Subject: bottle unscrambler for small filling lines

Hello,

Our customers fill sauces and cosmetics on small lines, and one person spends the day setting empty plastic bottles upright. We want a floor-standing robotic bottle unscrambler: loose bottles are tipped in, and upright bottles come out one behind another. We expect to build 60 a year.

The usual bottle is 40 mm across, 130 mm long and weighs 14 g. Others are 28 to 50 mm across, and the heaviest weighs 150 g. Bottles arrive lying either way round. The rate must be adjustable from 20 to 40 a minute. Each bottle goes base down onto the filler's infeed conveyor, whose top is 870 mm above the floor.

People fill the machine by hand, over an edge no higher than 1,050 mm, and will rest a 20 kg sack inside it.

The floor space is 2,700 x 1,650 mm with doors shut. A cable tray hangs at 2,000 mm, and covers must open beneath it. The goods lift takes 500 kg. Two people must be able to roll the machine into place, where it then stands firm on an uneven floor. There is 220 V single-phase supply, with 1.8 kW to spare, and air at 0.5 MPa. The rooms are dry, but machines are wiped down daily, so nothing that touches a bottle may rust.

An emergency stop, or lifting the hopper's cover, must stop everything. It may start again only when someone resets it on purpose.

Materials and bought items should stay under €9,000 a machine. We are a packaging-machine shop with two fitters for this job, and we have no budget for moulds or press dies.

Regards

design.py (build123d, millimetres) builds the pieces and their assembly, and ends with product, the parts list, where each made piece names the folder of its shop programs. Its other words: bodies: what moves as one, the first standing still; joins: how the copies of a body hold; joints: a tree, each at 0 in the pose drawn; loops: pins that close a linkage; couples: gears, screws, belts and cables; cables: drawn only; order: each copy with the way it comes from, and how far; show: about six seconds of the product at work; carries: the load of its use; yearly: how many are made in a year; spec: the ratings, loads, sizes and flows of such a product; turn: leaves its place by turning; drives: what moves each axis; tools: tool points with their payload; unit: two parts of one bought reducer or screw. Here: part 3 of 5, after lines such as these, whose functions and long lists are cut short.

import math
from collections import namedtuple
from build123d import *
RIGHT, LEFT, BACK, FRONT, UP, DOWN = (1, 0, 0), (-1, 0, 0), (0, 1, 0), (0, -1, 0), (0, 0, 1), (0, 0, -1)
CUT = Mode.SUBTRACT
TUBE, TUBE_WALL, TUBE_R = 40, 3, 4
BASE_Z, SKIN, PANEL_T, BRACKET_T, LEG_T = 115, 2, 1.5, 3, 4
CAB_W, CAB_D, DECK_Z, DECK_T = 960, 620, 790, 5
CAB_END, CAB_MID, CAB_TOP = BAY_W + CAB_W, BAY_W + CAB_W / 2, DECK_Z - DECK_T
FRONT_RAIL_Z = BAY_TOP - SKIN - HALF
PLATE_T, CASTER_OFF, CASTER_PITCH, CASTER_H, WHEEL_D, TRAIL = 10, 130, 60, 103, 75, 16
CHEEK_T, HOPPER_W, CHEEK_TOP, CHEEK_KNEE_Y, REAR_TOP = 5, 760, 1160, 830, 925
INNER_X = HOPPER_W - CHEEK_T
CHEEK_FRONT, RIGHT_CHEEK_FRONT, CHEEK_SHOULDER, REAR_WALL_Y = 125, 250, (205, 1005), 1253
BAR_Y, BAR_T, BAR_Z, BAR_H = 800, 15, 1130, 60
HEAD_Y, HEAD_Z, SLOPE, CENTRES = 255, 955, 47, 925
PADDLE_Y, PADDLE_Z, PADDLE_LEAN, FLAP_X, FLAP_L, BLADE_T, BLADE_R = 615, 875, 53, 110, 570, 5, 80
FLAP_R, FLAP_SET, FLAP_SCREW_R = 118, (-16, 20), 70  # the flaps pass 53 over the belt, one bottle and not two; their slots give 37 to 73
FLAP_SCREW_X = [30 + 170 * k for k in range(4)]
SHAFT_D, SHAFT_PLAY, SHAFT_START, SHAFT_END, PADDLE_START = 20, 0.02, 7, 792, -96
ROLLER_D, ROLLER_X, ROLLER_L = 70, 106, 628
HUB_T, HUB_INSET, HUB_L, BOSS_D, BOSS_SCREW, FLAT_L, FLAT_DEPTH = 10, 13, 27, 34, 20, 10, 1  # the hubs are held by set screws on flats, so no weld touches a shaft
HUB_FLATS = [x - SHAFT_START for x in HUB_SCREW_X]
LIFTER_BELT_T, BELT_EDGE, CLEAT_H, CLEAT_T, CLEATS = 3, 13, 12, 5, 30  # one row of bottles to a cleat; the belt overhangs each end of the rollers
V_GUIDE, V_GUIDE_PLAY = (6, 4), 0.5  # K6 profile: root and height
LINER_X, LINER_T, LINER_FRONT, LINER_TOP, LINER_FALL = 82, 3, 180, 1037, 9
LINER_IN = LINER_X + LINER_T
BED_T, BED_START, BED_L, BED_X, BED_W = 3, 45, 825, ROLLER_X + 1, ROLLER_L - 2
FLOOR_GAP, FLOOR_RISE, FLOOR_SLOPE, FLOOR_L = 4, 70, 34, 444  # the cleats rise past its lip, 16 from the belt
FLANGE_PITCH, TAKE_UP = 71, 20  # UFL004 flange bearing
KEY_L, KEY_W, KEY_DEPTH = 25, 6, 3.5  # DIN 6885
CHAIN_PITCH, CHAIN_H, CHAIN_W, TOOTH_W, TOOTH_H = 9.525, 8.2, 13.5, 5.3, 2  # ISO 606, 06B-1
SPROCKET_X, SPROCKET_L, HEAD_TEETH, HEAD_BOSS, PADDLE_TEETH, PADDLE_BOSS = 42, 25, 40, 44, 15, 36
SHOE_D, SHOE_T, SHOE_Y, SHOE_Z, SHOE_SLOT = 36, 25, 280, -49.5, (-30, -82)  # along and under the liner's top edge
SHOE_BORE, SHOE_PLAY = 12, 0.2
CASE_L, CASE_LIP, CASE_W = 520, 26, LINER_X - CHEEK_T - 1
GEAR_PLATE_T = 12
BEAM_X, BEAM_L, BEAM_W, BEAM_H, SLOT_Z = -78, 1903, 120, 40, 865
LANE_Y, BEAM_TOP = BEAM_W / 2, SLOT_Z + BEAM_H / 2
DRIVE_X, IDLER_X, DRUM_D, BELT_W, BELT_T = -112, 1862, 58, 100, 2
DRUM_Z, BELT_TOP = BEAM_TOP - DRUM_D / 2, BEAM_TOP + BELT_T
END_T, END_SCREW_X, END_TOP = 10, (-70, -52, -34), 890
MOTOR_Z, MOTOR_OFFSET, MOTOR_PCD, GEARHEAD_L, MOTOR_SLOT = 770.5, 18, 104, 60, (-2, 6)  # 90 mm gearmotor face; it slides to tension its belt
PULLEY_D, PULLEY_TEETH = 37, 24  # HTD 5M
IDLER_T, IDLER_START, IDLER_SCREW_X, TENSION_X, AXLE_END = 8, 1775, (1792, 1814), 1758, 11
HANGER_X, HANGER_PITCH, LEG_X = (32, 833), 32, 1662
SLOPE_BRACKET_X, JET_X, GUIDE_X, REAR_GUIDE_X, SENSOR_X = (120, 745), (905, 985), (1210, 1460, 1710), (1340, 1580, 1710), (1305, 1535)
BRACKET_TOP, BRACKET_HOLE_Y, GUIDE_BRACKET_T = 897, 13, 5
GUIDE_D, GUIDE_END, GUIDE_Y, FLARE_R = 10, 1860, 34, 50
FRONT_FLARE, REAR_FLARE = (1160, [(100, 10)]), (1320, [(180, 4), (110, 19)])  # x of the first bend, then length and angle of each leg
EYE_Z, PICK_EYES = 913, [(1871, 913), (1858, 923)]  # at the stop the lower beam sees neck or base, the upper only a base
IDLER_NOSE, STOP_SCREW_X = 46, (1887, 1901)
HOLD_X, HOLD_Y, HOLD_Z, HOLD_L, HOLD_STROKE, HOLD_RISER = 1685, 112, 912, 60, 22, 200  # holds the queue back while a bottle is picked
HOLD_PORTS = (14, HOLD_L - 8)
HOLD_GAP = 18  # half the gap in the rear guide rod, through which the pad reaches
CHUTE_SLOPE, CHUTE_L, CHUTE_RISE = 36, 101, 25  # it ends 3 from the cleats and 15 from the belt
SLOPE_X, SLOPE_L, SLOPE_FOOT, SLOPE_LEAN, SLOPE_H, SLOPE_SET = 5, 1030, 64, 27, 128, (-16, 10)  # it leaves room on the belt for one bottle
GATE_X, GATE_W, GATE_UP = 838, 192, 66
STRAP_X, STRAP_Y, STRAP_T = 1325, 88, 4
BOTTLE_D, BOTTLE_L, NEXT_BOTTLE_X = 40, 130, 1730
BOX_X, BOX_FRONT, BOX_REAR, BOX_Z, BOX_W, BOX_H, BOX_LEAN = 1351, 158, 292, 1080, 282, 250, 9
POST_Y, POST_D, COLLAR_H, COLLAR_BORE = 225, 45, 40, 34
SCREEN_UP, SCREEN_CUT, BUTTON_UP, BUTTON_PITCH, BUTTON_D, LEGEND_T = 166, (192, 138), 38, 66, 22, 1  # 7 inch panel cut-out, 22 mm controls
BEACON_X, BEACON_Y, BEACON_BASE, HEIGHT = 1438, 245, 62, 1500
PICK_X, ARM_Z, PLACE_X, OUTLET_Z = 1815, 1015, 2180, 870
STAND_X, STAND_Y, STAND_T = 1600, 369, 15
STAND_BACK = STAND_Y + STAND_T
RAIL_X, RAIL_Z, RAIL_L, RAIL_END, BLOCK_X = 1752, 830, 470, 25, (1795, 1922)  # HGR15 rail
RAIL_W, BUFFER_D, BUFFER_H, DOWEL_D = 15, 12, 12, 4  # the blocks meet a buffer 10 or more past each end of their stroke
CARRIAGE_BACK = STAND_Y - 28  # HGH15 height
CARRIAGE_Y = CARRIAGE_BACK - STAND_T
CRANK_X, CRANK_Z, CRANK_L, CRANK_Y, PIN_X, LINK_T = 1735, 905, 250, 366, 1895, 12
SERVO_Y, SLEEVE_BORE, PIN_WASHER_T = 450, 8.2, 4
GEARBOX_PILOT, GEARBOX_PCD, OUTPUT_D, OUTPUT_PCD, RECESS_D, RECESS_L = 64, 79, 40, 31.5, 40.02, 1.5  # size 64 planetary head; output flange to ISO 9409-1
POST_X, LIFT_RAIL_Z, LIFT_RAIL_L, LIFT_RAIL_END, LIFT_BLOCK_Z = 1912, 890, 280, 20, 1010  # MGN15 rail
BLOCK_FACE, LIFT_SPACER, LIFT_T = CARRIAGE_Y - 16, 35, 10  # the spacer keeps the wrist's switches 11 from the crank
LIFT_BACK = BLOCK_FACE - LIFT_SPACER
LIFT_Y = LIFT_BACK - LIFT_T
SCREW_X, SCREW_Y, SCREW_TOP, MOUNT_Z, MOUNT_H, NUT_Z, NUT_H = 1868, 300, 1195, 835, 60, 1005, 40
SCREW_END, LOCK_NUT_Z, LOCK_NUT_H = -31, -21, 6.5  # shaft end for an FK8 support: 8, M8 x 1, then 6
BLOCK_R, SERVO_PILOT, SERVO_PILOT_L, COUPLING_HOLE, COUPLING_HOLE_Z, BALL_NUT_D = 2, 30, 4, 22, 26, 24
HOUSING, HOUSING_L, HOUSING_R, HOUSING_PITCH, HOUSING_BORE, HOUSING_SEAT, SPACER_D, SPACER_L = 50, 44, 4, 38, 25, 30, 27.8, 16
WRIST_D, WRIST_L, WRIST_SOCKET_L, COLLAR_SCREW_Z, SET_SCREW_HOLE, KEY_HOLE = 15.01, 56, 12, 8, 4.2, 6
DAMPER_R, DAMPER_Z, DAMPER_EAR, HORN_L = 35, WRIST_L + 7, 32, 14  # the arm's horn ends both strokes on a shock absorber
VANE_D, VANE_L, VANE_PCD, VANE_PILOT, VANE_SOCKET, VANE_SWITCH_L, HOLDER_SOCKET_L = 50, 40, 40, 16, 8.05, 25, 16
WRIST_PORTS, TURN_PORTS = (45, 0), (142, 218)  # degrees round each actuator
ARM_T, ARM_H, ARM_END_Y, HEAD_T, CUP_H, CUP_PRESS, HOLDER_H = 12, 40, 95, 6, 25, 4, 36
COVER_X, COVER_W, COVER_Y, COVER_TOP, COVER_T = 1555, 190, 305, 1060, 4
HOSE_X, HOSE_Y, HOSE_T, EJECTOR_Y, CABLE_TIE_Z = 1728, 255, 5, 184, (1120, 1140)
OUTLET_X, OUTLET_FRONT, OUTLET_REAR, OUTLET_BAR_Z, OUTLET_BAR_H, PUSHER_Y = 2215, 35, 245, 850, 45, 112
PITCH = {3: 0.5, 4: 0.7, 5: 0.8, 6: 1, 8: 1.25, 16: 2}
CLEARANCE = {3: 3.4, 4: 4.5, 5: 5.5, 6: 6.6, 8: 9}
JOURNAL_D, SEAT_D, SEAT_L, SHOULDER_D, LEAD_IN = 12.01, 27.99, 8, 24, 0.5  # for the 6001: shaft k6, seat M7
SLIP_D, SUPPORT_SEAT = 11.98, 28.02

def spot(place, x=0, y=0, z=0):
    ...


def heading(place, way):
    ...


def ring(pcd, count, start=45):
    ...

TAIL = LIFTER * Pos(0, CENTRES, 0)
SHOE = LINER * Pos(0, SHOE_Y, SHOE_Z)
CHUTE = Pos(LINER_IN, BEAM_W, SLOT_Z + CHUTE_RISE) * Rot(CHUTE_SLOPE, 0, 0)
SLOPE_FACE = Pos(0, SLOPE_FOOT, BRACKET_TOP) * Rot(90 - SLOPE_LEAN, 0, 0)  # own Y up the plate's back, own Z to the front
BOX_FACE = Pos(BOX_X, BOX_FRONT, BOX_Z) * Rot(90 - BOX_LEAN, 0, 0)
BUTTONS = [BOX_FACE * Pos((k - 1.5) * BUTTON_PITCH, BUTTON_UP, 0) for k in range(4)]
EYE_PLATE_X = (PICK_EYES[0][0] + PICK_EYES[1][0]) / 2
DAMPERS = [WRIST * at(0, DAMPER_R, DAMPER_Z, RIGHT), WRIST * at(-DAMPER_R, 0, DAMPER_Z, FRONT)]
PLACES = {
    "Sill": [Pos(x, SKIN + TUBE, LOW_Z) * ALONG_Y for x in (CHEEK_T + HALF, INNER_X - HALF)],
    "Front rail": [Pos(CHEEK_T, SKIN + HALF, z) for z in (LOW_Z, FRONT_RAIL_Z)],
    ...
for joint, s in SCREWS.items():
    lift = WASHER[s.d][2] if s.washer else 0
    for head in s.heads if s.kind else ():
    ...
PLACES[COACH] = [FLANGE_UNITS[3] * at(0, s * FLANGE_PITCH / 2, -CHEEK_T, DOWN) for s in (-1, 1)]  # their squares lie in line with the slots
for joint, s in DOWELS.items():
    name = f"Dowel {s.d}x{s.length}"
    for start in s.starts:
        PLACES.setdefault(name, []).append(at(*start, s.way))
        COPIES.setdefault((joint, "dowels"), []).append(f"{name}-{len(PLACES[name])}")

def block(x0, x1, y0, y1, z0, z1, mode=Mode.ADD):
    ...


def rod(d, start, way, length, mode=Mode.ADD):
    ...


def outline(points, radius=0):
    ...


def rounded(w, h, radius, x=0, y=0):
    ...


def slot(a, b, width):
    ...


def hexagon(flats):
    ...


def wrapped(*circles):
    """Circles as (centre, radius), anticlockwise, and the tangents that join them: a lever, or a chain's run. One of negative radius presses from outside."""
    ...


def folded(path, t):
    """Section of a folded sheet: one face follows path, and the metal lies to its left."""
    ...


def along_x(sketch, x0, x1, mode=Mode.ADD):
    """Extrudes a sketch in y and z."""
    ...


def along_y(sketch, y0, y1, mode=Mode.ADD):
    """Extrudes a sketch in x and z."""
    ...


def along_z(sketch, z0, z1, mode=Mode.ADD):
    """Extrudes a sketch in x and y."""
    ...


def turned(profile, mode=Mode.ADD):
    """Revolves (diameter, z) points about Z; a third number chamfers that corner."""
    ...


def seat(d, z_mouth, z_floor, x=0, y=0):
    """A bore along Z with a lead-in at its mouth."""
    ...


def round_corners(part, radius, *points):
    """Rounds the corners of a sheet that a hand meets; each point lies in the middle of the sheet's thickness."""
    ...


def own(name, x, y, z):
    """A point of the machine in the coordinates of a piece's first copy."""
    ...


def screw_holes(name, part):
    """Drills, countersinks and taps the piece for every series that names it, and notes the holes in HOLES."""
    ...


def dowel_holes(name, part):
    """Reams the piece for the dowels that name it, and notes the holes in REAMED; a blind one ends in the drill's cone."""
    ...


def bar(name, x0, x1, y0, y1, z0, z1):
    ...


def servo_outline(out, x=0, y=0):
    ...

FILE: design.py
# ======================================================================== Lifter and paddle
def make_liner():
    """Inner left wall of the hopper. Behind the chain case its cap closes the gap to the cheek."""
    length, cap_start, root = 1085, CASE_L + 4, -15
    flat = lambda y, z: tuple(own("Liner", LINER_X, y, z))[1:]
    lower = [flat(*q) for q in ((REAR_WALL_Y - 1, 840), (REAR_WALL_Y - 1, 560), (960, 175), (810, 175), (LINER_FRONT - 1, 820))]
    tail = [tuple(own("Liner", *spot(TAIL, LINER_X, s * TAKE_UP / 2)))[1:] for s in (-1, 1)]
    with BuildPart() as p:
        along_y(folded([(LINER_T, root), (LINER_T, 0), (-CASE_W, 0)], LINER_T), cap_start, length)
        along_x(outline([(-1, -SKIN), (CASE_L, -SKIN), (CASE_L, root), (length, root), *lower]), 0, LINER_T)
        along_x(slot(*[(SHOE_Y, z) for z in SHOE_SLOT], CLEARANCE[6]), 0, LINER_T, CUT)
        along_x(slot(*tail, SHAFT_D + 4), 0, LINER_T, CUT)
        for y, z in ((HEAD_Y, HEAD_Z), (PADDLE_Y, PADDLE_Z)):
            rod(SHAFT_D + 4, (0, *flat(y, z)), RIGHT, LINER_T, CUT)
        screw_holes("Liner", p.part)
    return p.part


def make_chain_case():
    section = [(CASE_LIP, -SKIN), (0, -SKIN), (24, -150), (CASE_L, -135), (CASE_L, -SKIN), (CASE_L - CASE_LIP, -SKIN)]
    with BuildPart() as p:
        along_x(folded(section, SKIN), -CASE_W, 0)
        screw_holes("Chain case", p.part)
    return p.part


def make_chain_cover():
    with BuildPart() as p:
        along_z(rounded(CASE_W + LINER_T, CASE_L + 2, 3, (LINER_T - CASE_W) / 2, CASE_L / 2 + 1), -SKIN, 0)
        screw_holes("Chain cover", p.part)
    return p.part


def make_chain_shoe():
    """Presses the slack run down; its slot takes up 17 of chain."""
    with BuildPart() as p:
        turned([(SHOE_BORE, 0), (SHOE_D, 0), (SHOE_D, SHOE_T - 2 * SHOE_PLAY), (SHOE_BORE, SHOE_T - 2 * SHOE_PLAY)])
    return p.part


def make_shoe_pin():
    shank = SHOE_BORE - SHOE_PLAY / 2
    with BuildPart() as p:
        turned([(0, 0), (shank, 0, 0.3), (shank, SHOE_T), (18, SHOE_T), (18, SHOE_T + 4, LEAD_IN), (0, SHOE_T + 4)])
        screw_holes("Shoe pin", p.part)
    return p.part


def make_liner_post():
    with BuildPart() as p:
        rod(16, (0, 0, 0), UP, LINER_X - CHEEK_T)
        screw_holes("Liner post", p.part)
    return p.part


def channel(width, length, flange):
    along_y(folded([(width, -flange), (width, 0), (0, 0), (0, -flange)], BED_T), 0, length)
    along_x(outline([(length, -4 * BED_T), (length - flange, -flange), (length, -flange)]), 0, width, CUT)


def make_slide_bed():
    """It lies between the belt's V-guides."""
    with BuildPart() as p:
        channel(BED_W, BED_L, 38)
    return p.part


def make_bed_post():
    with BuildPart() as p:
        rod(16, (0, 0, 0), UP, BED_X - LINER_IN)
        screw_holes("Bed post", p.part)
    return p.part


def make_hopper_floor():
    with BuildPart() as p:
        channel(INNER_X - LINER_IN, FLOOR_L, 34)
        screw_holes("Hopper floor", p.part)
    return p.part


def make_lifter_roller():
    with BuildPart() as p:
        rod(ROLLER_D, (0, 0, 0), RIGHT, ROLLER_L)
        rod(ROLLER_D - 2 * TUBE_WALL, (0, 0, 0), RIGHT, ROLLER_L, CUT)
    return p.part


def make_roller_hub():
    disc = ROLLER_D - 2 * TUBE_WALL - 0.2
    with BuildPart() as p:
        turned([(SHAFT_D, 0, LEAD_IN), (disc, 0, LEAD_IN), (disc, HUB_T, LEAD_IN), (BOSS_D, HUB_T), (BOSS_D, HUB_L, LEAD_IN), (SHAFT_D, HUB_L, LEAD_IN)])
        screw_holes("Roller hub", p.part)
    return p.part


def keyways(name):
    """Where the keys lie along a shaft."""
    keys = [own(name, *place.position) for place in PLACES["Shaft key"]]
    return [round(k.X, 1) for k in keys if abs(k.Y) < 0.1 and 0 < k.Z < SHAFT_D]


def lifter_shaft(name, length, flats=()):
    """Ground to g6 for the bearing inserts; keyways to DIN 6885."""
    with BuildPart() as p:
        rod(SHAFT_D - SHAFT_PLAY, (0, 0, 0), RIGHT, length)
        chamfer(p.edges().filter_by(GeomType.CIRCLE), 2 * LEAD_IN)
        for x in keyways(name):
            along_z(slot((x - (KEY_L - KEY_W) / 2, 0), (x + (KEY_L - KEY_W) / 2, 0), KEY_W), SHAFT_D / 2 - KEY_DEPTH, SHAFT_D, CUT)
        for x in flats:
            block(x - FLAT_L / 2, x + FLAT_L / 2, -SHAFT_D, SHAFT_D, SHAFT_D / 2 - FLAT_DEPTH, SHAFT_D, CUT)
    return p.part


def make_head_shaft():
    return lifter_shaft("Head shaft", SHAFT_END - SHAFT_START, HUB_FLATS)


def make_tail_shaft():
    return lifter_shaft("Tail shaft", SHAFT_END - SHAFT_START, HUB_FLATS)


def make_paddle_shaft():
    return lifter_shaft("Paddle shaft", SHAFT_END - PADDLE_START)


def make_paddle_blade():
    return bar("Paddle blade", 0, FLAP_L, -BLADE_T / 2, BLADE_T / 2, SHAFT_D / 2, BLADE_R)


def make_paddle_flap():
    rear = -BLADE_T / 2
    with BuildPart() as p:
        block(0, FLAP_L, rear - 3, rear, FLAP_SCREW_R + FLAP_SET[0] - 10, FLAP_R)
        for x in FLAP_SCREW_X:
            along_y(slot(*[(x, FLAP_SCREW_R + way) for way in FLAP_SET], CLEARANCE[5]), rear - 3, rear, CUT)
    return p.part


def make_flap_strip():
    return bar("Flap strip", 0, FLAP_L, -BLADE_T / 2 - 5, -BLADE_T / 2 - 3, FLAP_SCREW_R - 10, BLADE_R)


def make_shaft_key():
    with BuildPart() as p:
        along_z(slot(((KEY_W - KEY_L) / 2, 0), ((KEY_L - KEY_W) / 2, 0), KEY_W), 0, KEY_W)
    return p.part


def pitch_radius(teeth):
    return CHAIN_PITCH / 2 / math.sin(math.pi / teeth)


def sprocket(name, teeth, boss):
    r, rim = pitch_radius(teeth), SPROCKET_L - TOOTH_W
    gap = wrapped(((r, 0), 3.2), ((r + 4, 0), 4.6))
    with BuildPart() as p:
        turned([(SHAFT_D, 0), (boss, 0), (boss, rim), (2 * (r + TOOTH_H), rim), (2 * (r + TOOTH_H), SPROCKET_L), (SHAFT_D, SPROCKET_L)])
        with BuildSketch(Plane.XY.offset(rim)):
            with PolarLocations(0, teeth):
                add(gap)
        extrude(amount=TOOTH_W, mode=CUT)
        block(-KEY_W / 2, KEY_W / 2, 0, SHAFT_D / 2 + 2.8, 0, SPROCKET_L, CUT)
        screw_holes(name, p.part)
    return p.part


def make_head_sprocket():
    return sprocket("Head sprocket", HEAD_TEETH, HEAD_BOSS)


def make_paddle_sprocket():
    return sprocket("Paddle sprocket", PADDLE_TEETH, PADDLE_BOSS)


def make_lifter_chain():
    wheels = [((HEAD_Y, HEAD_Z), pitch_radius(HEAD_TEETH)), ((PADDLE_Y, PADDLE_Z), pitch_radius(PADDLE_TEETH)), (tuple(SHOE.position)[1:], -(SHOE_D + CHAIN_H) / 2)]
    with BuildPart() as p:
        for out, width, mode in ((CHAIN_H / 2, CHAIN_W, Mode.ADD), (-CHAIN_H / 2, CHAIN_W, CUT), (TOOTH_H, TOOTH_W + 0.4, CUT)):
            along_x(wrapped(*[(centre, r + out) for centre, r in wheels]), -width / 2, width / 2, mode)
    return p.part


def make_cleated_belt():
    """A V-guide under each edge runs past the ends of the rollers and of the bed, and keeps it on track."""
    inner, outer = (slot((0, 0), (CENTRES, 0), d) for d in (ROLLER_D, ROLLER_D + 2 * LIFTER_BELT_T))
    path, (root, height) = outer.wire(), V_GUIDE
    with BuildSketch() as section:
        add(outer)
        with Locations([Location(path @ (k / CLEATS), path.tangent_angle_at(k / CLEATS)) for k in range(CLEATS)]):
            Rectangle(CLEAT_T, 2 * CLEAT_H)
        add(inner, mode=CUT)
    with BuildSketch() as guide:
        add(inner)
        add(slot((0, 0), (CENTRES, 0), ROLLER_D - 2 * height), mode=CUT)
    with BuildPart() as p:
        along_x(section.sketch, -BELT_EDGE, ROLLER_L + BELT_EDGE)
        for x in (-V_GUIDE_PLAY - root, ROLLER_L + V_GUIDE_PLAY):
            along_x(guide.sketch, x, x + root)
    return p.part


def make_flange_bearing_housing():
    with BuildPart() as p:
        for s in (-1, 1):
            along_z(wrapped(((0, 0), 27.5), ((0, s * FLANGE_PITCH / 2), 10)), 0, 12)
        rod(55, (0, 0, 12), UP, 8)
        rod(32.2, (0, 0, 0), UP, 20, CUT)
        screw_holes("Flange bearing housing", p.part)
    return p.part


def make_flange_bearing_insert():
    with BuildPart() as p:
        turned([(SHAFT_D, 3), (32, 3), (32, 30), (SHAFT_D, 30)])
        screw_holes("Flange bearing insert", p.part)
    return p.part


def make_jack_block():
    return bar("Jack block", -10, 10, 0, 15, -20, 20)


def make_gearmotor_plate():
    with BuildPart() as p:
        along_z(rounded(110, 110, 10), 0, GEAR_PLATE_T)
        rod(36, (0, 0, 0), UP, GEAR_PLATE_T, CUT)
        screw_holes("Gearmotor plate", p.part)
    return p.part


def make_lifter_motor():
    """Worm head on the paddle shaft, with the motor hanging below it."""
    x, worm = -37, 30
    with BuildPart() as p:
        along_x(rounded(92, 96, 6, 4), -68, 0)
        for z in (-42, 30):
            block(-60, -8, -42, -36, z, z + 12, CUT)
        rod(58, (-68, 0, 0), LEFT, 4)
        along_z(rounded(58, 58, 6, x, worm - 8), -62, -48)
        along_z(rounded(90, 90, 8, x, worm), -125, -62)
        rod(84, (x, worm, -125), DOWN, 115)
        rod(90, (x, worm, -225), DOWN, 55)
        block(x - 22, x + 22, worm - 64, worm - 38, -200, -145)
        rod(30.2, (0, 0, 0), LEFT, 72, CUT)
        screw_holes("Lifter motor", p.part)
    return p.part


def make_lifter_motor_output():
    with BuildPart() as p:
        turned([(SHAFT_D, 0), (36, 0), (36, 11), (30, 11), (30, 84), (SHAFT_D, 84)])
        block(-3, 3, 0, SHAFT_D / 2 + 2.8, 0, 84, CUT)
        screw_holes("Lifter motor output", p.part)
    return p.part


def make_level_sensor():
    with BuildPart() as p:
        rod(12, (0, 0, -12), UP, 55)
        along_z(hexagon(17), 0, 4)
    return p.part


# ======================================================================== Single-file belt
BEAM_SLOT = [(0, 4), (2, 4), (2, 9), (7, 9), (12, 4), (12, -4), (7, -9), (2, -9), (2, -4), (0, -4)]  # depth, height: slot 8
BEAM_SECTION = [q for s in (1, -1) for q in [(s * LANE_Y, -s * BEAM_H / 2), *[(s * (LANE_Y - d), -s * h) for d, h in BEAM_SLOT], (s * LANE_Y, s * BEAM_H / 2)]]
BEAM_VOIDS = [[(-20, -17), (20, -17), (20, 17), (-20, 17)]] + [[(s * y, z) for y, z in ((23, -17), (57, -17), (57, -12), (52, -12), (45, -5), (45, 5), (52, 12), (57, 12), (57, 17), (23, 17))] for s in (1, -1)]


def make_conveyor_beam():
    with BuildPart() as p:
        along_x(outline(BEAM_SECTION), 0, BEAM_L)
        for void in BEAM_VOIDS:
            along_x(outline(void), 0, BEAM_L, CUT)
    return p.part


def make_slot_nut():
    with BuildPart() as p:
        block(-7, 7, -7, 7, 0, 5)
        rod(5, (0, 0, 0), UP, 5, CUT)
    return p.part


def make_bearing_plate():
    with BuildPart() as p:
        along_z(rounded(114, 56, 4, 31), 0, END_T)
        rod(SHOULDER_D, (0, 0, 0), UP, END_T, CUT)
        seat(SEAT_D, END_T, END_T - SEAT_L)
        screw_holes("Bearing plate", p.part)
    return p.part


def make_motor_plate():
    top, bottom = END_TOP - DRUM_Z, math.floor(MOTOR_Z) - 52 - DRUM_Z
    with BuildPart() as p:
        along_z(outline([(-50, bottom), (50, bottom), (88, bottom + 38), (88, top), (-50, top)], 4), 0, END_T)
        rod(SHOULDER_D, (0, 0, 0), UP, END_T, CUT)
        seat(SEAT_D, END_T, END_T - SEAT_L)
        for x, y, width in ((0, MOTOR_OFFSET, 36), *[(*bolt, 8) for bolt in ring(MOTOR_PCD, 4)]):
            along_z(slot(*[(x, MOTOR_Z - DRUM_Z + y + way) for way in MOTOR_SLOT], width), 0, END_T, CUT)
        screw_holes("Motor plate", p.part)
    return p.part


DRUM_FLAT = (BEAM_W + END_T + 1, BEAM_W + END_T + 11, 5)  # from, to, distance from the axis


def make_drive_roller():
    crown, end = 30, BEAM_W + END_T + 24
    with BuildPart() as p:
        turned([(0, -9), (JOURNAL_D, -9, LEAD_IN), (JOURNAL_D, 0), (16, 0), (16, 3), (DRUM_D - 0.6, 3), (DRUM_D, 3 + crown), (DRUM_D, BEAM_W - 3 - crown), (DRUM_D - 0.6, BEAM_W - 3),
                (16, BEAM_W - 3), (16, BEAM_W), (JOURNAL_D, BEAM_W), (JOURNAL_D, BEAM_W + SEAT_L + 1), (SLIP_D, BEAM_W + END_T), (SLIP_D, end, LEAD_IN), (0, end)])
        block(-7, -DRUM_FLAT[2], -7, 7, *DRUM_FLAT[:2], CUT)
    return p.part


def make_idler_roller():
    length = BEAM_W - 6
    with BuildPart() as p:
        turned([(SEAT_D, 0, LEAD_IN), (DRUM_D, 0, LEAD_IN), (DRUM_D, length, LEAD_IN), (SEAT_D, length, LEAD_IN), (SEAT_D, length - SEAT_L),
                (SHOULDER_D, length - SEAT_L), (SHOULDER_D, SEAT_L), (SEAT_D, SEAT_L)])
    return p.part


def make_idler_axle():
    with BuildPart() as p:
        turned([(0, 0), (JOURNAL_D, 0, LEAD_IN), (JOURNAL_D, AXLE_END), (16, AXLE_END), (16, BEAM_W - AXLE_END), (JOURNAL_D, BEAM_W - AXLE_END), (JOURNAL_D, BEAM_W, LEAD_IN), (0, BEAM_W)])
        screw_holes("Idler axle", p.part)
    return p.part


def make_idler_plate():
    start, top = IDLER_START - IDLER_X, END_TOP - DRUM_Z
    with BuildPart() as p:
        along_y(outline([(start, -22), (IDLER_NOSE, -22), (IDLER_NOSE, top), (start, top)], 3), -IDLER_T, 0)
        along_y(slot((IDLER_SCREW_X[0] - 6 - IDLER_X, SLOT_Z - DRUM_Z), (IDLER_SCREW_X[1] + 6 - IDLER_X, SLOT_Z - DRUM_Z), 5.8), -IDLER_T, 0, CUT)
        screw_holes("Idler plate", p.part)
    return p.part


def make_tension_block():
    return bar("Tension block", -10, 10, -12, 0, -19, 11)


def make_flat_belt():
    with BuildPart() as p:
        for d, mode in ((DRUM_D + 2 * BELT_T, Mode.ADD), (DRUM_D, CUT)):
            along_y(slot((0, 0), (IDLER_X - DRIVE_X, 0), d), -BELT_W / 2, BELT_W / 2, mode)
    return p.part


def make_belt_motor():
    with BuildPart() as p:
        rod(78, (0, -140, 0), BACK, 40)
        fillet(p.edges().group_by(Axis.Y)[0], 6)
        rod(72, (0, -100, 0), BACK, 40)
        for x, z in ring(74, 12, 15):
            rod(6, (x, -100, z), BACK, 40)
        along_y(rounded(90, 90, 6), -GEARHEAD_L, 0)
        rod(34, (0, 0, MOTOR_OFFSET), BACK, 4)
        block(30, 52, -118, -82, -22, 8)
        rod(15.2, (0, -15, MOTOR_OFFSET), BACK, 20, CUT)
        screw_holes("Belt motor", p.part)
    return p.part


def make_belt_motor_shaft():
    with BuildPart() as p:
        rod(15, (0, 0, -15), UP, 49)
        block(-8, -7, -8, 8, 10, 34, CUT)
    return p.part


def toothed_pulley(name, bore):
    flange, hub, hub_l, width = PULLEY_D + 7, 26, 9, 12
    rim = hub_l + width + 2
    with BuildPart() as p:
        turned([(bore, 0), (hub, 0), (hub, hub_l), (flange, hub_l), (flange, hub_l + 1), (PULLEY_D, hub_l + 1), (PULLEY_D, rim - 1), (flange, rim - 1), (flange, rim), (bore, rim)])
        add([Solid.make_cylinder(1.4, width, Plane((x, y, hub_l + 1))) for x, y in ring(PULLEY_D, PULLEY_TEETH, 0)], mode=CUT)
        screw_holes(name, p.part)
    return p.part


def make_roller_pulley():
    return toothed_pulley("Roller pulley", 12)


def make_motor_pulley():
    return toothed_pulley("Motor pulley", 15)


def make_conveyor_toothed_belt():
    with BuildPart() as p:
        for d, mode in ((PULLEY_D + 3.6, Mode.ADD), (PULLEY_D, CUT)):
            along_y(slot((0, MOTOR_Z + MOTOR_OFFSET), (0, DRUM_Z), d), 0, 9, mode)
    return p.part


def make_belt_guard():
    depth, drop, half, edge, notch = 40, 140, 48, END_T + 2, 2 * PANEL_T
    with BuildPart() as p:
        along_x(folded([(0, 0), (depth, 0), (depth, -drop), (edge, -drop)], PANEL_T), notch - half, half - notch)
        along_z(folded([(-half, edge), (-half, depth), (half, depth), (half, edge)], PANEL_T), notch - drop, -notch)
        screw_holes("Belt guard", p.part)
    return p.part


def make_gusset():
    reach, drop = 62, 125
    with BuildPart() as p:
        along_z(folded([(0, -34), (0, 0), (-reach, 0)], BRACKET_T), -drop, 0)
        along_y(outline([(-reach, -20), (-reach, -drop), (-18, -drop)]), -3, 0, CUT)
        screw_holes("Gusset", p.part)
    return p.part


def make_hanger_plate():
    rise = SLOT_Z - FRONT_RAIL_Z
    with BuildPart() as p:
        along_y(rounded(HANGER_PITCH + 18, rise + 22, 5, 0, rise / 2), -4, 0)
        screw_holes("Hanger plate", p.part)
    return p.part


def make_conveyor_leg():
    with BuildPart() as p:
        along_x(folded([(-4, SLOT_Z + 12 - DECK_Z), (-4, 0), (56, 0)], LEG_T), -22, 22)
        screw_holes("Conveyor leg", p.part)
    return p.part


def make_chute():
    half, top = (INNER_X - CHEEK_T) / 2 - 2, own("Chute", *spot(CHUTE, 0, CHUTE_L))
    notch = (LINER_FRONT - 4 - BEAM_W) / math.cos(math.radians(CHUTE_SLOPE))
    with BuildPart() as p:
        along_x(folded([(top.Y, top.Z), (0, CHUTE_RISE), (0, -14)], SKIN), -half, half)
        add(PLACES["Chute"][0].inverse() * CHUTE * Solid.make_box(LINER_IN + 2, CHUTE_L, 2 * SKIN, Plane((-LINER_IN, notch, -1.5 * SKIN))), mode=CUT)  # round the chain case
        screw_holes("Chute", p.part)
    return p.part


def make_guide_bracket():
    with BuildPart() as p:
        along_x(folded([(BRACKET_HOLE_Y + 9, 0), (-GUIDE_BRACKET_T, 0), (-GUIDE_BRACKET_T, SLOT_Z - 22 - BRACKET_TOP)], GUIDE_BRACKET_T), -10, 10)
        screw_holes("Guide bracket", p.part)
    return p.part


def make_guide_tab():
    """Its slot sets the lane's width."""
    with BuildPart() as p:
        along_z(rounded(20, GUIDE_Y + 12, 2, 0, GUIDE_Y / 2 - 2), 0, 3)
        along_z(slot((0, 1), (0, GUIDE_Y - 11), 5.5), 0, 3, CUT)
    return p.part


def guide_rod(first_bend, legs, end=GUIDE_END):
    corners_in_plan = [Vector(end - first_bend, 0), Vector(0, 0)]
    for length, angle in legs:
        corners_in_plan.append(corners_in_plan[-1] + Vector(-length, 0).rotate(Axis.Z, angle))
    with BuildPart() as p:
        with BuildLine() as path:
            FilletPolyline(*corners_in_plan, radius=FLARE_R)
        with BuildSketch(Plane.YZ.offset(end - first_bend)):
            Circle(GUIDE_D / 2)
        sweep(path=path.line)
        chamfer(p.faces().filter_by(GeomType.PLANE).edges(), 1)
    return p.part


def make_guide_rod():
    return guide_rod(*FRONT_FLARE)


def make_rear_guide_rod():
    """Its tip lies behind the belt's edge. The steep leg gathers the bottles, and the shallow one straightens them before the lane is tight."""
    return guide_rod(*REAR_FLARE, HOLD_X - HOLD_GAP)


def make_short_guide_rod():
    """Carries the rear guide on behind the hold-back's pad; its long chamfer leads the bottles past the gap."""
    length = GUIDE_END - HOLD_X - HOLD_GAP
    with BuildPart() as p:
        turned([(0, 0), (GUIDE_D, 0, 3), (GUIDE_D, length, 1), (0, length)])
    return p.part


def make_guide_bow():
    """Joins the rear guide's two rods over the hold-back's pad."""
    inner, outer, roof = HOLD_GAP + 3, HOLD_GAP + 15, 22
    with BuildPart() as p:
        along_y(outline([(-outer, 0), (-inner, 0), (-inner, roof), (inner, roof), (inner, 0), (outer, 0), (outer, roof + 12), (-outer, roof + 12)], 2), -2.5, 2.5)
    return p.part


def make_sloping_plate():
    """The belt's front guide. The jets reach under the gate at its right end, and blow standing or stacked bottles off to the rear."""
    lean, front, notch = math.radians(SLOPE_LEAN), -12, GATE_X - SLOPE_X + 6
    top_y, top_z = SLOPE_FOOT + SLOPE_H * math.sin(lean), SLOPE_H * math.cos(lean)
    face = PLACES["Sloping plate"][0].inverse() * SLOPE_FACE
    with BuildPart() as p:
        along_x(folded([(front, 0), (SLOPE_FOOT, 0), (top_y, top_z), (top_y + 16, top_z + 6)], BRACKET_T), 0, SLOPE_L)
        add(face * Solid.make_box(SLOPE_L, GATE_UP + 68, 100, Plane((notch + SLOPE_X, -60, -20))), mode=CUT)
        along_z(outline([(0, front), (24, front), (0, front + 24)]), 0, BRACKET_T, CUT)
        for x in SLOPE_BRACKET_X:
            along_z(slot(*[(x - SLOPE_X, BRACKET_HOLE_Y + way) for way in SLOPE_SET], 5.5), 0, BRACKET_T, CUT)
        round_corners(p.part, 6, (notch, front, BRACKET_T / 2), *[(x, top_y + 15.5, top_z + 7.4) for x in (0, SLOPE_L)])
        screw_holes("Sloping plate", p.part)
    return p.part


def make_gate():
    with BuildPart() as p:
        along_z(rounded(GATE_W, 56, 3, 0, 28), 0, SKIN)
        for x in (-66, 66):
            along_z(slot((x, 14), (x, 46), 5.5), 0, SKIN, CUT)
    return p.part


def make_air_jet():
    """The nozzle's clamp slides on the post, from 30 to 52 above the foot; 42 suits the 40 bottle."""
    with BuildPart() as p:
        block(-9, 9, -26, 9, 0, 6)
        rod(8, (-4, -19, 6), UP, 54)
        block(-11, 11, -26, -12, 36, 48)
        rod(8, (5, -12, 42), BACK, 36)
        rod(9, (11, -19, 42), RIGHT, 5)
        screw_holes("Air jet", p.part)
    return p.part


def make_jet_valve():
    with BuildPart() as p:
        block(-15, 15, -15, 15, 0, 12)
        rod(11, (-27, 0, 6), RIGHT, 12)
        for y in (-10, 0):
            rod(9, (15, y, 6), RIGHT, 12)
        rod(9, (0, 0, 12), UP, 14)
        screw_holes("Jet valve", p.part)
    return p.part


def make_sensor_post():
    with BuildPart() as p:
        along_y(rounded(22, 120, 3, 0, 38), -4, 0)
        along_y(slot((0, -12), (0, 22), 5.5), -4, 0, CUT)
        along_y(slot((0, 40), (0, 88), 4.3), -4, 0, CUT)
    return p.part

def make_eye_plate():
    with BuildPart() as p:
        along_y(rounded(28, 72, 3, 0, 19), -4, 0)
        for x, _ in PICK_EYES:
            along_y(slot((x - EYE_PLATE_X, 10), (x - EYE_PLATE_X, 48), 4.3), -4, 0, CUT)
        screw_holes("Eye plate", p.part)
    return p.part


def make_fibre_head():
    with BuildPart() as p:
        rod(4, (0, 0, -10), UP, 20)
        along_z(hexagon(8), 0, 3)
    return p.part


def make_star_knob():
    with BuildPart() as p:
        rod(5, (0, 0, 0), DOWN, 12)
        turned([(0, 0), (13, 0), (13, 10), (32, 14), (32, 22, 2), (0, 22)])
        for x, y in ring(38, 5):
            rod(13, (x, y, 10), UP, 12, CUT)
    return p.part


def make_amplifier_plate():
    with BuildPart() as p:
        along_z(rounded(60, 160, 3), 0, STRAP_T)
        screw_holes("Amplifier plate", p.part)
    return p.part


def make_fibre_amplifier():
    with BuildPart() as p:
        block(-28, 28, -8, 8, 0, 2.5)
        block(-18, 18, -32, 32, 0, 28)
        screw_holes("Fibre amplifier", p.part)
    return p.part


def make_bottle_stop():
    with BuildPart() as p:
        along_z(outline([(0, -90), (15, -90), (15, -30), (28, -10), (28, 10), (0, 10)], 3), 0, 20)
        screw_holes("Bottle stop", p.part)
    return p.part


def make_hold_back_bracket():
    """Its slots set the pad to the lane's width."""
    top = HOLD_Z - DECK_Z - BRACKET_T
    with BuildPart() as p:
        along_x(folded([(HOLD_Y + 10 - HOLD_RISER, top), (0, top), (0, 0), (52, 0)], BRACKET_T), -20, 20)
        for x in (-10, 10):
            along_z(slot((x, 20), (x, 40), CLEARANCE[5]), 0, BRACKET_T, CUT)
        screw_holes("Hold-back bracket", p.part)
    return p.part


def make_hold_back_cylinder():
    with BuildPart() as p:
        block(-16, 16, 0, HOLD_L, 0, 16)
        for x in (-9, 9):
            rod(4.1, (x, 0, 8), BACK, HOLD_L - 4, CUT)
        for y in HOLD_PORTS:
            rod(7, (16, y, 8), RIGHT, 10)
        screw_holes("Hold-back cylinder", p.part)
    return p.part


def make_hold_back_pad():
    """Tall enough to meet bottles from 28 to 50 at their middle."""
    face = LANE_Y + BOTTLE_D / 2 - HOLD_Y
    with BuildPart() as p:
        along_y(rounded(26, 28, 2, 0, 1), face, face + 9)
        for x in (-9, 9):
            rod(4, (x, face + 9, 8), BACK, HOLD_L - 6)
    return p.part


def make_bottle():
    body, neck, wall = 100, 18, 0.8
    with BuildPart() as p:
        turned([(0, 0), (BOTTLE_D, 0, 1.5), (BOTTLE_D, body - 6), (BOTTLE_D - 6, body + 4), (neck, body + 12), (neck, BOTTLE_L), (neck - 3, BOTTLE_L), (neck - 3, body + 11),
                (BOTTLE_D - 6 - 2 * wall, body + 3.5), (BOTTLE_D - 2 * wall, body - 6), (BOTTLE_D - 2 * wall, 1.2, 2), (0, 1.2)])
    return p.part


# ======================================================================== Screen box
BOX_SECTION = [(BOX_REAR - BOX_FRONT, BOX_H), (BOX_H * math.tan(math.radians(BOX_LEAN)), BOX_H), (0, 0), (BOX_REAR - BOX_FRONT, 0)]


def make_post_flange():
    with BuildPart() as p:
        rod(96, (0, 0, 0), UP, PLATE_T)
        rod(POST_D + 0.2, (0, 0, 0), UP, PLATE_T, CUT)
        screw_holes("Post flange", p.part)
    return p.part


def make_screen_post():
    length = BOX_Z - COLLAR_H + 20 - DECK_Z - 2
    with BuildPart() as p:
        turned([(POST_D - 2 * SKIN, 0), (POST_D, 0), (POST_D, length), (POST_D - 2 * SKIN, length)])
    return p.part


def make_post_collar():
    with BuildPart() as p:
        turned([(POST_D + 0.2, 0, LEAD_IN), (64, 0, 1), (64, COLLAR_H, 1), (COLLAR_BORE, COLLAR_H, 1), (COLLAR_BORE, 20), (POST_D + 0.2, 20)])
        screw_holes("Post collar", p.part)
    return p.part


def make_screen_box():
    half, depth, flange = BOX_W / 2 - SKIN, BOX_REAR - BOX_FRONT, 21
    face = PLACES["Screen box"][0].inverse() * BOX_FACE
    with BuildPart() as p:
        along_x(folded([(depth, BOX_H - flange), *BOX_SECTION, (depth, flange)], SKIN), -half, half)
        extrude(face * rounded(*SCREEN_CUT, 1, 0, SCREEN_UP), -SKIN, mode=CUT)
        for place in BUTTONS:
            rod(BUTTON_D + 0.4, own("Screen box", *place.position), heading(face, DOWN), SKIN, CUT)
        rod(32, (0, POST_Y - BOX_FRONT, 0), UP, SKIN, CUT)
        rod(12, (BEACON_X - BOX_X, BEACON_Y - BOX_FRONT, BOX_H), DOWN, SKIN, CUT)
        screw_holes("Screen box", p.part)
    return p.part


def make_box_side():
    with BuildPart() as p:
        along_x(outline(BOX_SECTION, 2 * SKIN), 0, SKIN)
    return p.part


def make_box_cover():
    with BuildPart() as p:
        along_z(rounded(BOX_W - 4, BOX_H - 8, 3), 0, PANEL_T)
        screw_holes("Box cover", p.part)
    return p.part


def make_touch_screen():
    with BuildPart() as p:
        along_z(rounded(228, 152, 4), 0, 8)
        along_z(rounded(SCREEN_CUT[0] - 2, SCREEN_CUT[1] - 2, 2), -32, 0)
        along_z(rounded(164, 96, 1, 0, 4), 7, 8, CUT)
        screw_holes("Touch screen", p.part)
    return p.part


def make_screen_glass():
    with BuildPart() as p:
        along_z(rounded(164, 96, 1), 0, 0.6)
    return p.part


def panel_button(head):
    with BuildPart() as p:
        turned([(0, -52), (20, -52), (20, -14), (BUTTON_D, -14), (BUTTON_D, 0), (30, 0), (30, 10, 2), *head])
    return p.part


def make_green_button():
    return panel_button([(22, 10), (22, 13, 1), (0, 13)])


def make_red_button():
    return panel_button([(22, 10), (22, 15, 1), (0, 15)])


def make_emergency_stop():
    return panel_button([(20, 10), (20, 20), (42, 20), (42, 28), (32, 33), (0, 35)])


def make_button_nut():
    with BuildPart() as p:
        turned([(BUTTON_D, 0), (30, 0), (30, 7), (BUTTON_D, 7)])
    return p.part


def make_legend_plate():
    """Clamped under the bezel of a 22 mm control."""
    with BuildPart() as p:
        along_z(rounded(30, 47, 3, 0, -8.5), 0, LEGEND_T)
        rod(BUTTON_D + 0.4, (0, 0, 0), UP, LEGEND_T, CUT)
    return p.part


def make_beacon_base():
    with BuildPart() as p:
        for x, y in ring(56, 3, 0):
            rod(24, (x, y, 0), UP, 4)
        turned([(0, 4), (92, 4, 2), (94, BEACON_BASE), (87, BEACON_BASE), (87, BEACON_BASE + 5), (24, BEACON_BASE + 5), (24, BEACON_BASE + 60, 5), (0, BEACON_BASE + 60)])
        screw_holes("Beacon base", p.part)
    return p.part


def make_beacon_dome():
    height = HEIGHT - BOX_Z - BOX_H - BEACON_BASE
    with BuildPart() as p:
        for d, h, r, mode in ((93, height, 24, Mode.ADD), (87, height - 3, 21, CUT)):
            with BuildSketch(Plane.XZ) as half:
                Rectangle(d / 2, h, align=Align.MIN)
                fillet(half.vertices().sort_by_distance((d / 2, h))[0], r)
            revolve(axis=Axis.Z, mode=mode)
            if mode == Mode.ADD:
                for x, y in ring(d - 1, 20):  # ribs of the lens
                    rod(4, (x, y, 0), UP, h - r)
    return p.part


# ======================================================================== Manipulator
def make_stand_foot():
    """Its milled front edge sets the stand plate upright."""
    length, depth, window = CAB_END - 2 - STAND_X, 136, CRANK_X - STAND_X
    with BuildPart() as p:
        along_z(outline([(0, 0), (length, 0), (length, depth), (window + 36, depth), (window + 36, 28), (window - 36, 28), (window - 36, depth), (0, depth)]), 0, STAND_T)
        fillet(p.edges().filter_by(Axis.Z).filter_by_position(Axis.Y, 1, depth), 4)
        screw_holes("Stand foot", p.part)
        dowel_holes("Stand foot", p.part)
    return p.part


def make_stand_plate():
    end, crank, top = OUTLET_X + BAR_T + 8 - STAND_X, CRANK_X - STAND_X, RAIL_Z + 35 - DECK_Z
    lobe, ear = CRANK_Z + 45 - DECK_Z, OUTLET_BAR_Z + OUTLET_BAR_H - DECK_Z
    with BuildPart() as p:
        along_y(outline([(0, 0), (end, 0), (end, ear), (end - 32, ear), (end - 32, top), (crank + 70, top), (crank + 44, lobe), (crank - 44, lobe), (0, 40)], 4), -STAND_T, 0)
        rod(GEARBOX_PILOT, (crank, 0, CRANK_Z - DECK_Z), FRONT, STAND_T, CUT)
        screw_holes("Stand plate", p.part)
        dowel_holes("Stand plate", p.part)
    return p.part


def profile_rail(name, length, height, bore, seat_z, first, pitch):
    with BuildPart() as p:
        block(0, length, -RAIL_W / 2, RAIL_W / 2, 0, height)
        for y in (-RAIL_W / 2, RAIL_W / 2):
            rod(3, (0, y, height - 3.5), RIGHT, length, CUT)
        for x in range(first, length, pitch):
            rod(bore, (x, 0, seat_z), UP, height, CUT)
        screw_holes(name, p.part)
    return p.part


def rail_block(name, length, width, z0, z1, rail_h):
    with BuildPart() as p:
        block(-length / 2 + 8, length / 2 - 8, -width / 2, width / 2, z0, z1)
        block(-length / 2, length / 2, -width / 2 + 0.5, width / 2 - 0.5, z0, z1 - 0.5)
        block(-length / 2, length / 2, -7.55, 7.55, 0, rail_h + 0.05, CUT)
        for y in (-7.55, 7.55):
            rod(2.9, (-length / 2, y, rail_h - 3.5), RIGHT, length)
        screw_holes(name, p.part)
    return p.part


def make_transfer_rail():
    return profile_rail("Transfer rail", RAIL_L, 15, 7.5, 9.7, RAIL_END, 60)


def make_transfer_block():
    return rail_block("Transfer block", 61, 34, 4.3, STAND_Y - CARRIAGE_BACK, 15)


def make_lift_rail():
    return profile_rail("Lift rail", LIFT_RAIL_L, 10, 6, 5.5, LIFT_RAIL_END, 40)


def make_lift_block():
    return rail_block("Lift block", 59, 32, 4, CARRIAGE_Y - BLOCK_FACE, 10)


def make_lift_spacer():
    return bar("Lift spacer", -17.5, 17.5, -LIFT_SPACER, 0, -20, 20)


def make_buffer():
    with BuildPart() as p:
        rod(BUFFER_D, (0, 0, 0), UP, BUFFER_H)
        screw_holes("Buffer", p.part)
    return p.part


def make_transfer_servo():
    y = SERVO_Y - STAND_BACK
    with BuildPart() as p:
        rod(86, (0, 0, 0), BACK, 4)
        rod(GEARBOX_PILOT, (0, 0, 0), FRONT, 7)
        rod(59, (0, 4, 0), BACK, y - 34)
        block(-30, 30, y - 30, y + 30, -60, 30)
        along_z(servo_outline(0, 0, y), -150, -60)
        rod(54, (0, y, -150), DOWN, 26)
        block(-12, 12, y - 8, y + 8, -190, -176)
        rod(OUTPUT_D + 0.2, (0, -7, 0), BACK, 10.2, CUT)
        screw_holes("Transfer servo", p.part)
    return p.part


def make_transfer_servo_output():
    rear = CRANK_Y - STAND_BACK - 3
    with BuildPart() as p:
        turned([(0, rear), (OUTPUT_D, rear), (OUTPUT_D, RECESS_L, 0.3), (0, RECESS_L)])
        screw_holes("Transfer servo output", p.part)
    return p.part


def make_crank():
    with BuildPart() as p:
        along_z(wrapped(((0, 0), 30), ((0, CRANK_L), 42)), 0, STAND_T)
        rod(16, (0, 0, 0), UP, STAND_T, CUT)
        seat(RECESS_D, 0, RECESS_L)
        screw_holes("Crank", p.part)
    return p.part


def make_link():
    with BuildPart() as p:
        along_z(wrapped(((0, 0), 24), ((0, CRANK_L), 40)), 0, LINK_T)
        for y in (0, CRANK_L):
            rod(SHOULDER_D, (0, y, 0), UP, LINK_T, CUT)
            seat(SEAT_D, 0, SEAT_L, 0, y)
        screw_holes("Link", p.part)
    return p.part


def make_link_cap():
    """Holds a bearing's outer ring against the link's shoulder."""
    with BuildPart() as p:
        turned([(SHOULDER_D, 0), (46, 0), (46, PANEL_T), (SHOULDER_D, PANEL_T)])
        screw_holes("Link cap", p.part)
    return p.part


def bearing_sleeve(spacer):
    """A screw through it clamps the inner ring of a 6001 against its shoulder."""
    with BuildPart() as p:
        turned([(SLEEVE_BORE, 0), (16, 0, 0.3), (16, spacer), (SLIP_D, spacer), (SLIP_D, spacer + SEAT_L - 0.2, LEAD_IN), (SLEEVE_BORE, spacer + SEAT_L - 0.2)])
    return p.part


def make_crank_pin():
    return bearing_sleeve(STAND_Y + LINK_T - SEAT_L - CRANK_Y)


def make_carriage_pin():
    return bearing_sleeve(STAND_Y + LINK_T - SEAT_L - CARRIAGE_BACK)


def make_pin_washer():
    with BuildPart() as p:
        turned([(8.4, 0), (17, 0), (17, PIN_WASHER_T), (8.4, PIN_WASHER_T)])
    return p.part


def make_carriage():
    left, right, top, post = BLOCK_X[0] - 25 - POST_X, BLOCK_X[1] + 19 - POST_X, LIFT_RAIL_Z + LIFT_RAIL_L + BUFFER_D + 3 - RAIL_Z, 15
    with BuildPart() as p:
        along_y(outline([(left, -22), (right, -22), (right, 90), (post, 120), (post, top), (-post, top), (-post, 120), (-40, 92), (-66, 66), (left, 66)], 4), -STAND_T, 0)
        screw_holes("Carriage", p.part)
        dowel_holes("Carriage", p.part)
    return p.part


def make_motor_mount():
    with BuildPart() as p:
        along_z(outline([(-22, -22), (22, -22), (22, CARRIAGE_Y - SCREW_Y), (-22, CARRIAGE_Y - SCREW_Y)], BLOCK_R), 0, MOUNT_H)
        seat(SUPPORT_SEAT, MOUNT_H, 0)  # FK8 support
        seat(SERVO_PILOT, 0, SERVO_PILOT_L)  # pilot of a 40 mm servo
        rod(COUPLING_HOLE, (0, -22, COUPLING_HOLE_Z), BACK, 14, CUT)  # reaches the coupling's screws
        screw_holes("Motor mount", p.part)
        dowel_holes("Motor mount", p.part)
    return p.part


def make_lift_servo():
    with BuildPart() as p:
        along_z(rounded(40, 40, 1), -115, -5)
        for x, y in ring(46, 4):
            rod(10, (x * 1.06, y * 1.06, -5), DOWN, 110, CUT)
        along_z(rounded(40, 40, 1), -5, 0)
        rod(SERVO_PILOT, (0, 0, 0), UP, 2.5)
        block(-8, 8, -34, -20, -105, -70)
        rod(8.2, (0, 0, -10), UP, 13, CUT)
        screw_holes("Lift servo", p.part)
    return p.part


def make_lift_servo_shaft():
    with BuildPart() as p:
        rod(8, (0, 0, -10), UP, 35)
    return p.part


def make_coupling():
    with BuildPart() as p:
        turned([(8, 0), (20, 0), (20, 9), (17, 9), (17, 16), (20, 16), (20, 25), (6, 25), (6, 13), (8, 13)])
    return p.part


def make_screw_support():
    with BuildPart() as p:
        along_z(rounded(35, 35, 4), 0, 9)
        rod(28, (0, 0, 0), DOWN, 14)
        rod(12.2, (0, 0, -14), UP, 23, CUT)
        screw_holes("Screw support", p.part)
    return p.part


def make_screw_support_ring():
    with BuildPart() as p:
        turned([(8, LOCK_NUT_Z + LOCK_NUT_H), (12, LOCK_NUT_Z + LOCK_NUT_H), (12, 10), (8, 10)])
    return p.part


def make_screw_lock_nut():
    with BuildPart() as p:
        along_z(rounded(14, 14, 2), 0, LOCK_NUT_H)
        rod(8, (0, 0, 0), UP, LOCK_NUT_H, CUT)
    return p.part


def make_ball_screw():
    top = SCREW_TOP - MOUNT_Z - MOUNT_H
    with BuildPart() as p:
        turned([(0, SCREW_END), (6, SCREW_END, LEAD_IN), (6, LOCK_NUT_Z), (8, LOCK_NUT_Z, LEAD_IN), (8, 10), (12, 10), (12, top, 1), (0, top)])
    return p.part


def make_ball_nut():
    with BuildPart() as p:
        turned([(12.1, -30), (BALL_NUT_D, -30, LEAD_IN), (BALL_NUT_D, 0), (40, 0), (40, 10), (12.1, 10)])
        screw_holes("Ball nut", p.part)
    return p.part


def make_nut_block():
    with BuildPart() as p:
        along_z(outline([(-22, LIFT_BACK - SCREW_Y), (22, LIFT_BACK - SCREW_Y), (22, 21), (-22, 21)], BLOCK_R), 0, NUT_H)
        seat(BALL_NUT_D, NUT_H, 0)
        screw_holes("Nut block", p.part)
    return p.part


def make_lift_plate():
    right = POST_X + 20 - PICK_X
    with BuildPart() as p:
        along_y(outline([(-30, -30), (right, -30), (right, 30), (-30, 30)], 4), -LIFT_T, 0)
        rod(VANE_PILOT, (0, 0, 0), FRONT, LIFT_T, CUT)
        screw_holes("Lift plate", p.part)
        dowel_holes("Lift plate", p.part)
    return p.part


def vane_actuator(name, ports, needle_way, switch_unit=0):
    """Each port has a meter-out flow control, which sets the speed of one stroke."""
    with BuildPart() as p:
        turned([(8.2, 5), (VANE_PILOT, 5), (VANE_PILOT, 0), (VANE_D, 0, 1), (VANE_D, -VANE_L, 1), (0, -VANE_L), (0, -20), (8.2, -20)])
        if switch_unit:
            rod(42, (0, 0, -VANE_L), DOWN, switch_unit)
        for way in (Vector(BACK).rotate(Axis.Z, turn) for turn in ports):
            rod(9, way * 22 + Vector(0, 0, -VANE_L / 2), way, 15)
            rod(6, way * 31 + Vector(0, 0, -VANE_L / 2), needle_way, 13)
        screw_holes(name, p.part)
    return p.part


def make_wrist_actuator():
    return vane_actuator("Wrist actuator", WRIST_PORTS, DOWN, VANE_SWITCH_L)


def make_turn_actuator():
    return vane_actuator("Turn actuator", TURN_PORTS, UP)


def make_actuator_shaft():
    with BuildPart() as p:
        rod(8, (0, 0, -20), UP, 42)
        block(-4, 4, 3, 4, 10, 22, CUT)
    return p.part


def make_wrist_housing():
    with BuildPart() as p:
        along_z(rounded(HOUSING, HOUSING, HOUSING_R), 0, HOUSING_L)
        rod(HOUSING_BORE, (0, 0, 0), UP, HOUSING_L, CUT)
        seat(SEAT_D, HOUSING_L, HOUSING_L - HOUSING_SEAT)
        rod(KEY_HOLE, (0, HOUSING / 2, COLLAR_SCREW_Z), FRONT, 14, CUT)  # reaches the collar's set screw
        screw_holes("Wrist housing", p.part)
        dowel_holes("Wrist housing", p.part)
    return p.part


def make_bearing_spacer():
    with BuildPart() as p:
        turned([(SHOULDER_D, 0), (SPACER_D, 0, LEAD_IN), (SPACER_D, SPACER_L, LEAD_IN), (SHOULDER_D, SPACER_L)])
    return p.part


def make_wrist_cap():
    """Holds the outer rings; its two ears carry the shock absorbers."""
    half, reach, ear, height = HOUSING / 2, DAMPER_R + 9, DAMPER_R - 9, DAMPER_Z - HOUSING_L + 9
    with BuildPart() as p:
        along_z(outline([(half, -half), (half, reach), (0, reach), (-reach, 0), (-reach, -half)]), 0, BRACKET_T)
        along_y(folded([(half - 5, 0), (DAMPER_EAR, 0), (DAMPER_EAR, height)], BRACKET_T), ear, reach)
        along_x(folded([(-DAMPER_EAR, height), (-DAMPER_EAR, 0), (5 - half, 0)], BRACKET_T), -reach, -ear)
        rod(HOUSING_BORE, (0, 0, 0), UP, BRACKET_T, CUT)
        for place in DAMPERS:
            rod(6.2, own("Wrist cap", *spot(place, z=DAMPER_EAR)), heading(PLACES["Wrist cap"][0].inverse() * place, DOWN), BRACKET_T, CUT)
        screw_holes("Wrist cap", p.part)
    return p.part


def make_shock_absorber():
    with BuildPart() as p:
        turned([(0, ARM_T / 2), (5, ARM_T / 2, 0.3), (5, ARM_T / 2 + 4), (6, ARM_T / 2 + 4), (6, DAMPER_EAR + 10, LEAD_IN), (0, DAMPER_EAR + 10)])
    return p.part


def make_absorber_nut():
    with BuildPart() as p:
        along_z(hexagon(8), 0, 2)
        rod(6, (0, 0, 0), UP, 2, CUT)
    return p.part


def make_wrist_shaft():
    with BuildPart() as p:
        turned([(VANE_SOCKET, 2, 0.3), (WRIST_D, 2, LEAD_IN), (WRIST_D, HOUSING_L), (19, HOUSING_L), (19, WRIST_L - 8), (42, WRIST_L - 8, LEAD_IN), (42, WRIST_L, LEAD_IN), (0, WRIST_L),
                (0, 2 + WRIST_SOCKET_L + 0.3 * VANE_SOCKET), (VANE_SOCKET, 2 + WRIST_SOCKET_L)])
        rod(SET_SCREW_HOLE, (0, 0, COLLAR_SCREW_Z), BACK, WRIST_D, CUT)
        screw_holes("Wrist shaft", p.part)
    return p.part


def make_wrist_collar():
    with BuildPart() as p:
        turned([(WRIST_D + 0.05, 0, 0.3), (22, 0, 0.3), (22, 11, 1.5), (WRIST_D + 0.05, 11, 0.3)])
        screw_holes("Wrist collar", p.part)
    return p.part


def make_arm():
    length, half = LIFT_Y - WRIST_L - ARM_END_Y, ARM_H / 2
    with BuildPart() as p:
        along_x(outline([(0, -half), (0, DAMPER_R + 6), (-HORN_L, DAMPER_R + 6), (-HORN_L - 8, half), (-length, half), (-length, -8), (-22, -half)]), 0, ARM_T)
        screw_holes("Arm", p.part)
    return p.part


def make_head_plate():
    with BuildPart() as p:
        along_z(wrapped(((0, 0), 29), ((0, ARM_END_Y + 30 - LANE_Y), 11)), 0, HEAD_T)
        screw_holes("Head plate", p.part)
    return p.part


PORT_D, VACUUM_THREAD, VACUUM_DEPTH, PORT_Z = 5, 6.5, 13, 11  # M5 for cup and fitting


def make_cup_holder():
    core, floor = PORT_D - PITCH[PORT_D], HOLDER_H - HOLDER_SOCKET_L
    with BuildPart() as p:
        turned([(PORT_D, 0), (24, 0, 1), (24, HOLDER_H, 1), (VANE_SOCKET, HOLDER_H, 0.3), (VANE_SOCKET, floor), (0, floor - 0.3 * VANE_SOCKET),
                (0, VACUUM_DEPTH + 0.3 * core), (core, VACUUM_DEPTH), (core, VACUUM_THREAD), (PORT_D, VACUUM_THREAD)])
        rod(PORT_D, (12, 0, PORT_Z), LEFT, VACUUM_THREAD, CUT)
        rod(core, (12, 0, PORT_Z), LEFT, 12, CUT)
        screw_holes("Cup holder", p.part)
    return p.part


def make_suction_cup():
    lip = -CUP_H - CUP_PRESS
    with BuildPart() as p:
        turned([(2.5, 5), (5, 5), (5, 0), (11, 0), (11, -7), (20, -11), (12, -15), (20, -18), (13, -21), (21, -CUP_H), (21, lip), (18, lip), (18, -CUP_H), (9, -21), (2.5, -7)])
        rod(BOTTLE_D, (-BOTTLE_D / 2, 0, -CUP_H - BOTTLE_D / 2), RIGHT, BOTTLE_D, CUT)
    return p.part


def make_vacuum_fitting():
    with BuildPart() as p:
        turned([(2.5, -4), (5, -4), (5, 0), (10, 0), (10, 17, 1), (2.5, 17)])
    return p.part


def make_stand_cover():
    height = COVER_TOP - DECK_Z
    with BuildPart() as p:
        along_x(folded([(-28, 0), (COVER_T, 0), (COVER_T, height - COVER_T), (40, height - COVER_T)], COVER_T), 0, COVER_W)
        round_corners(p.part, 6, *[(x, y, z) for x in (0, COVER_W) for y, z in ((-28, COVER_T / 2), (40, height - COVER_T / 2))])
        screw_holes("Stand cover", p.part)
    return p.part


def make_hose_bar():
    front, rear = EJECTOR_Y - 25 - HOSE_Y, COVER_Y + 40 - HOSE_Y
    with BuildPart() as p:
        along_z(rounded(44, rear - front, 4, 0, (front + rear) / 2), 0, HOSE_T)
        rod(32, (0, 0, 0), UP, HOSE_T, CUT)
        screw_holes("Hose bar", p.part)
    return p.part


def make_cable_tie():
    with BuildPart() as p:
        turned([(22, -1.8), (24, -1.8), (24, 1.8), (22, 1.8)])
        block(11.5, 17, -3, 3, -2.5, 2.5)
    return p.part


def make_ejector():
    with BuildPart() as p:
        block(-9, 9, -20, 32, 0, 16)
        for y in (0, 25):
            rod(10, (0, y, 16), UP, 10)
        screw_holes("Ejector", p.part)
    return p.part


def make_outlet_bar():
    return bar("Outlet bar", 0, BAR_T, 0, STAND_Y - OUTLET_FRONT, 0, OUTLET_BAR_H)


def make_outlet_floor():
    lip = PLACE_X - BOTTLE_D / 2 - 9 - OUTLET_X
    with BuildPart() as p:
        along_y(folded([(0, -22), (0, 0), (lip, 0), (lip, 15)], BRACKET_T), OUTLET_FRONT - OUTLET_REAR, 0)
        round_corners(p.part, 5, *[(lip - BRACKET_T / 2, y, 15) for y in (OUTLET_FRONT - OUTLET_REAR, 0)])
        screw_holes("Outlet floor", p.part)
    return p.part
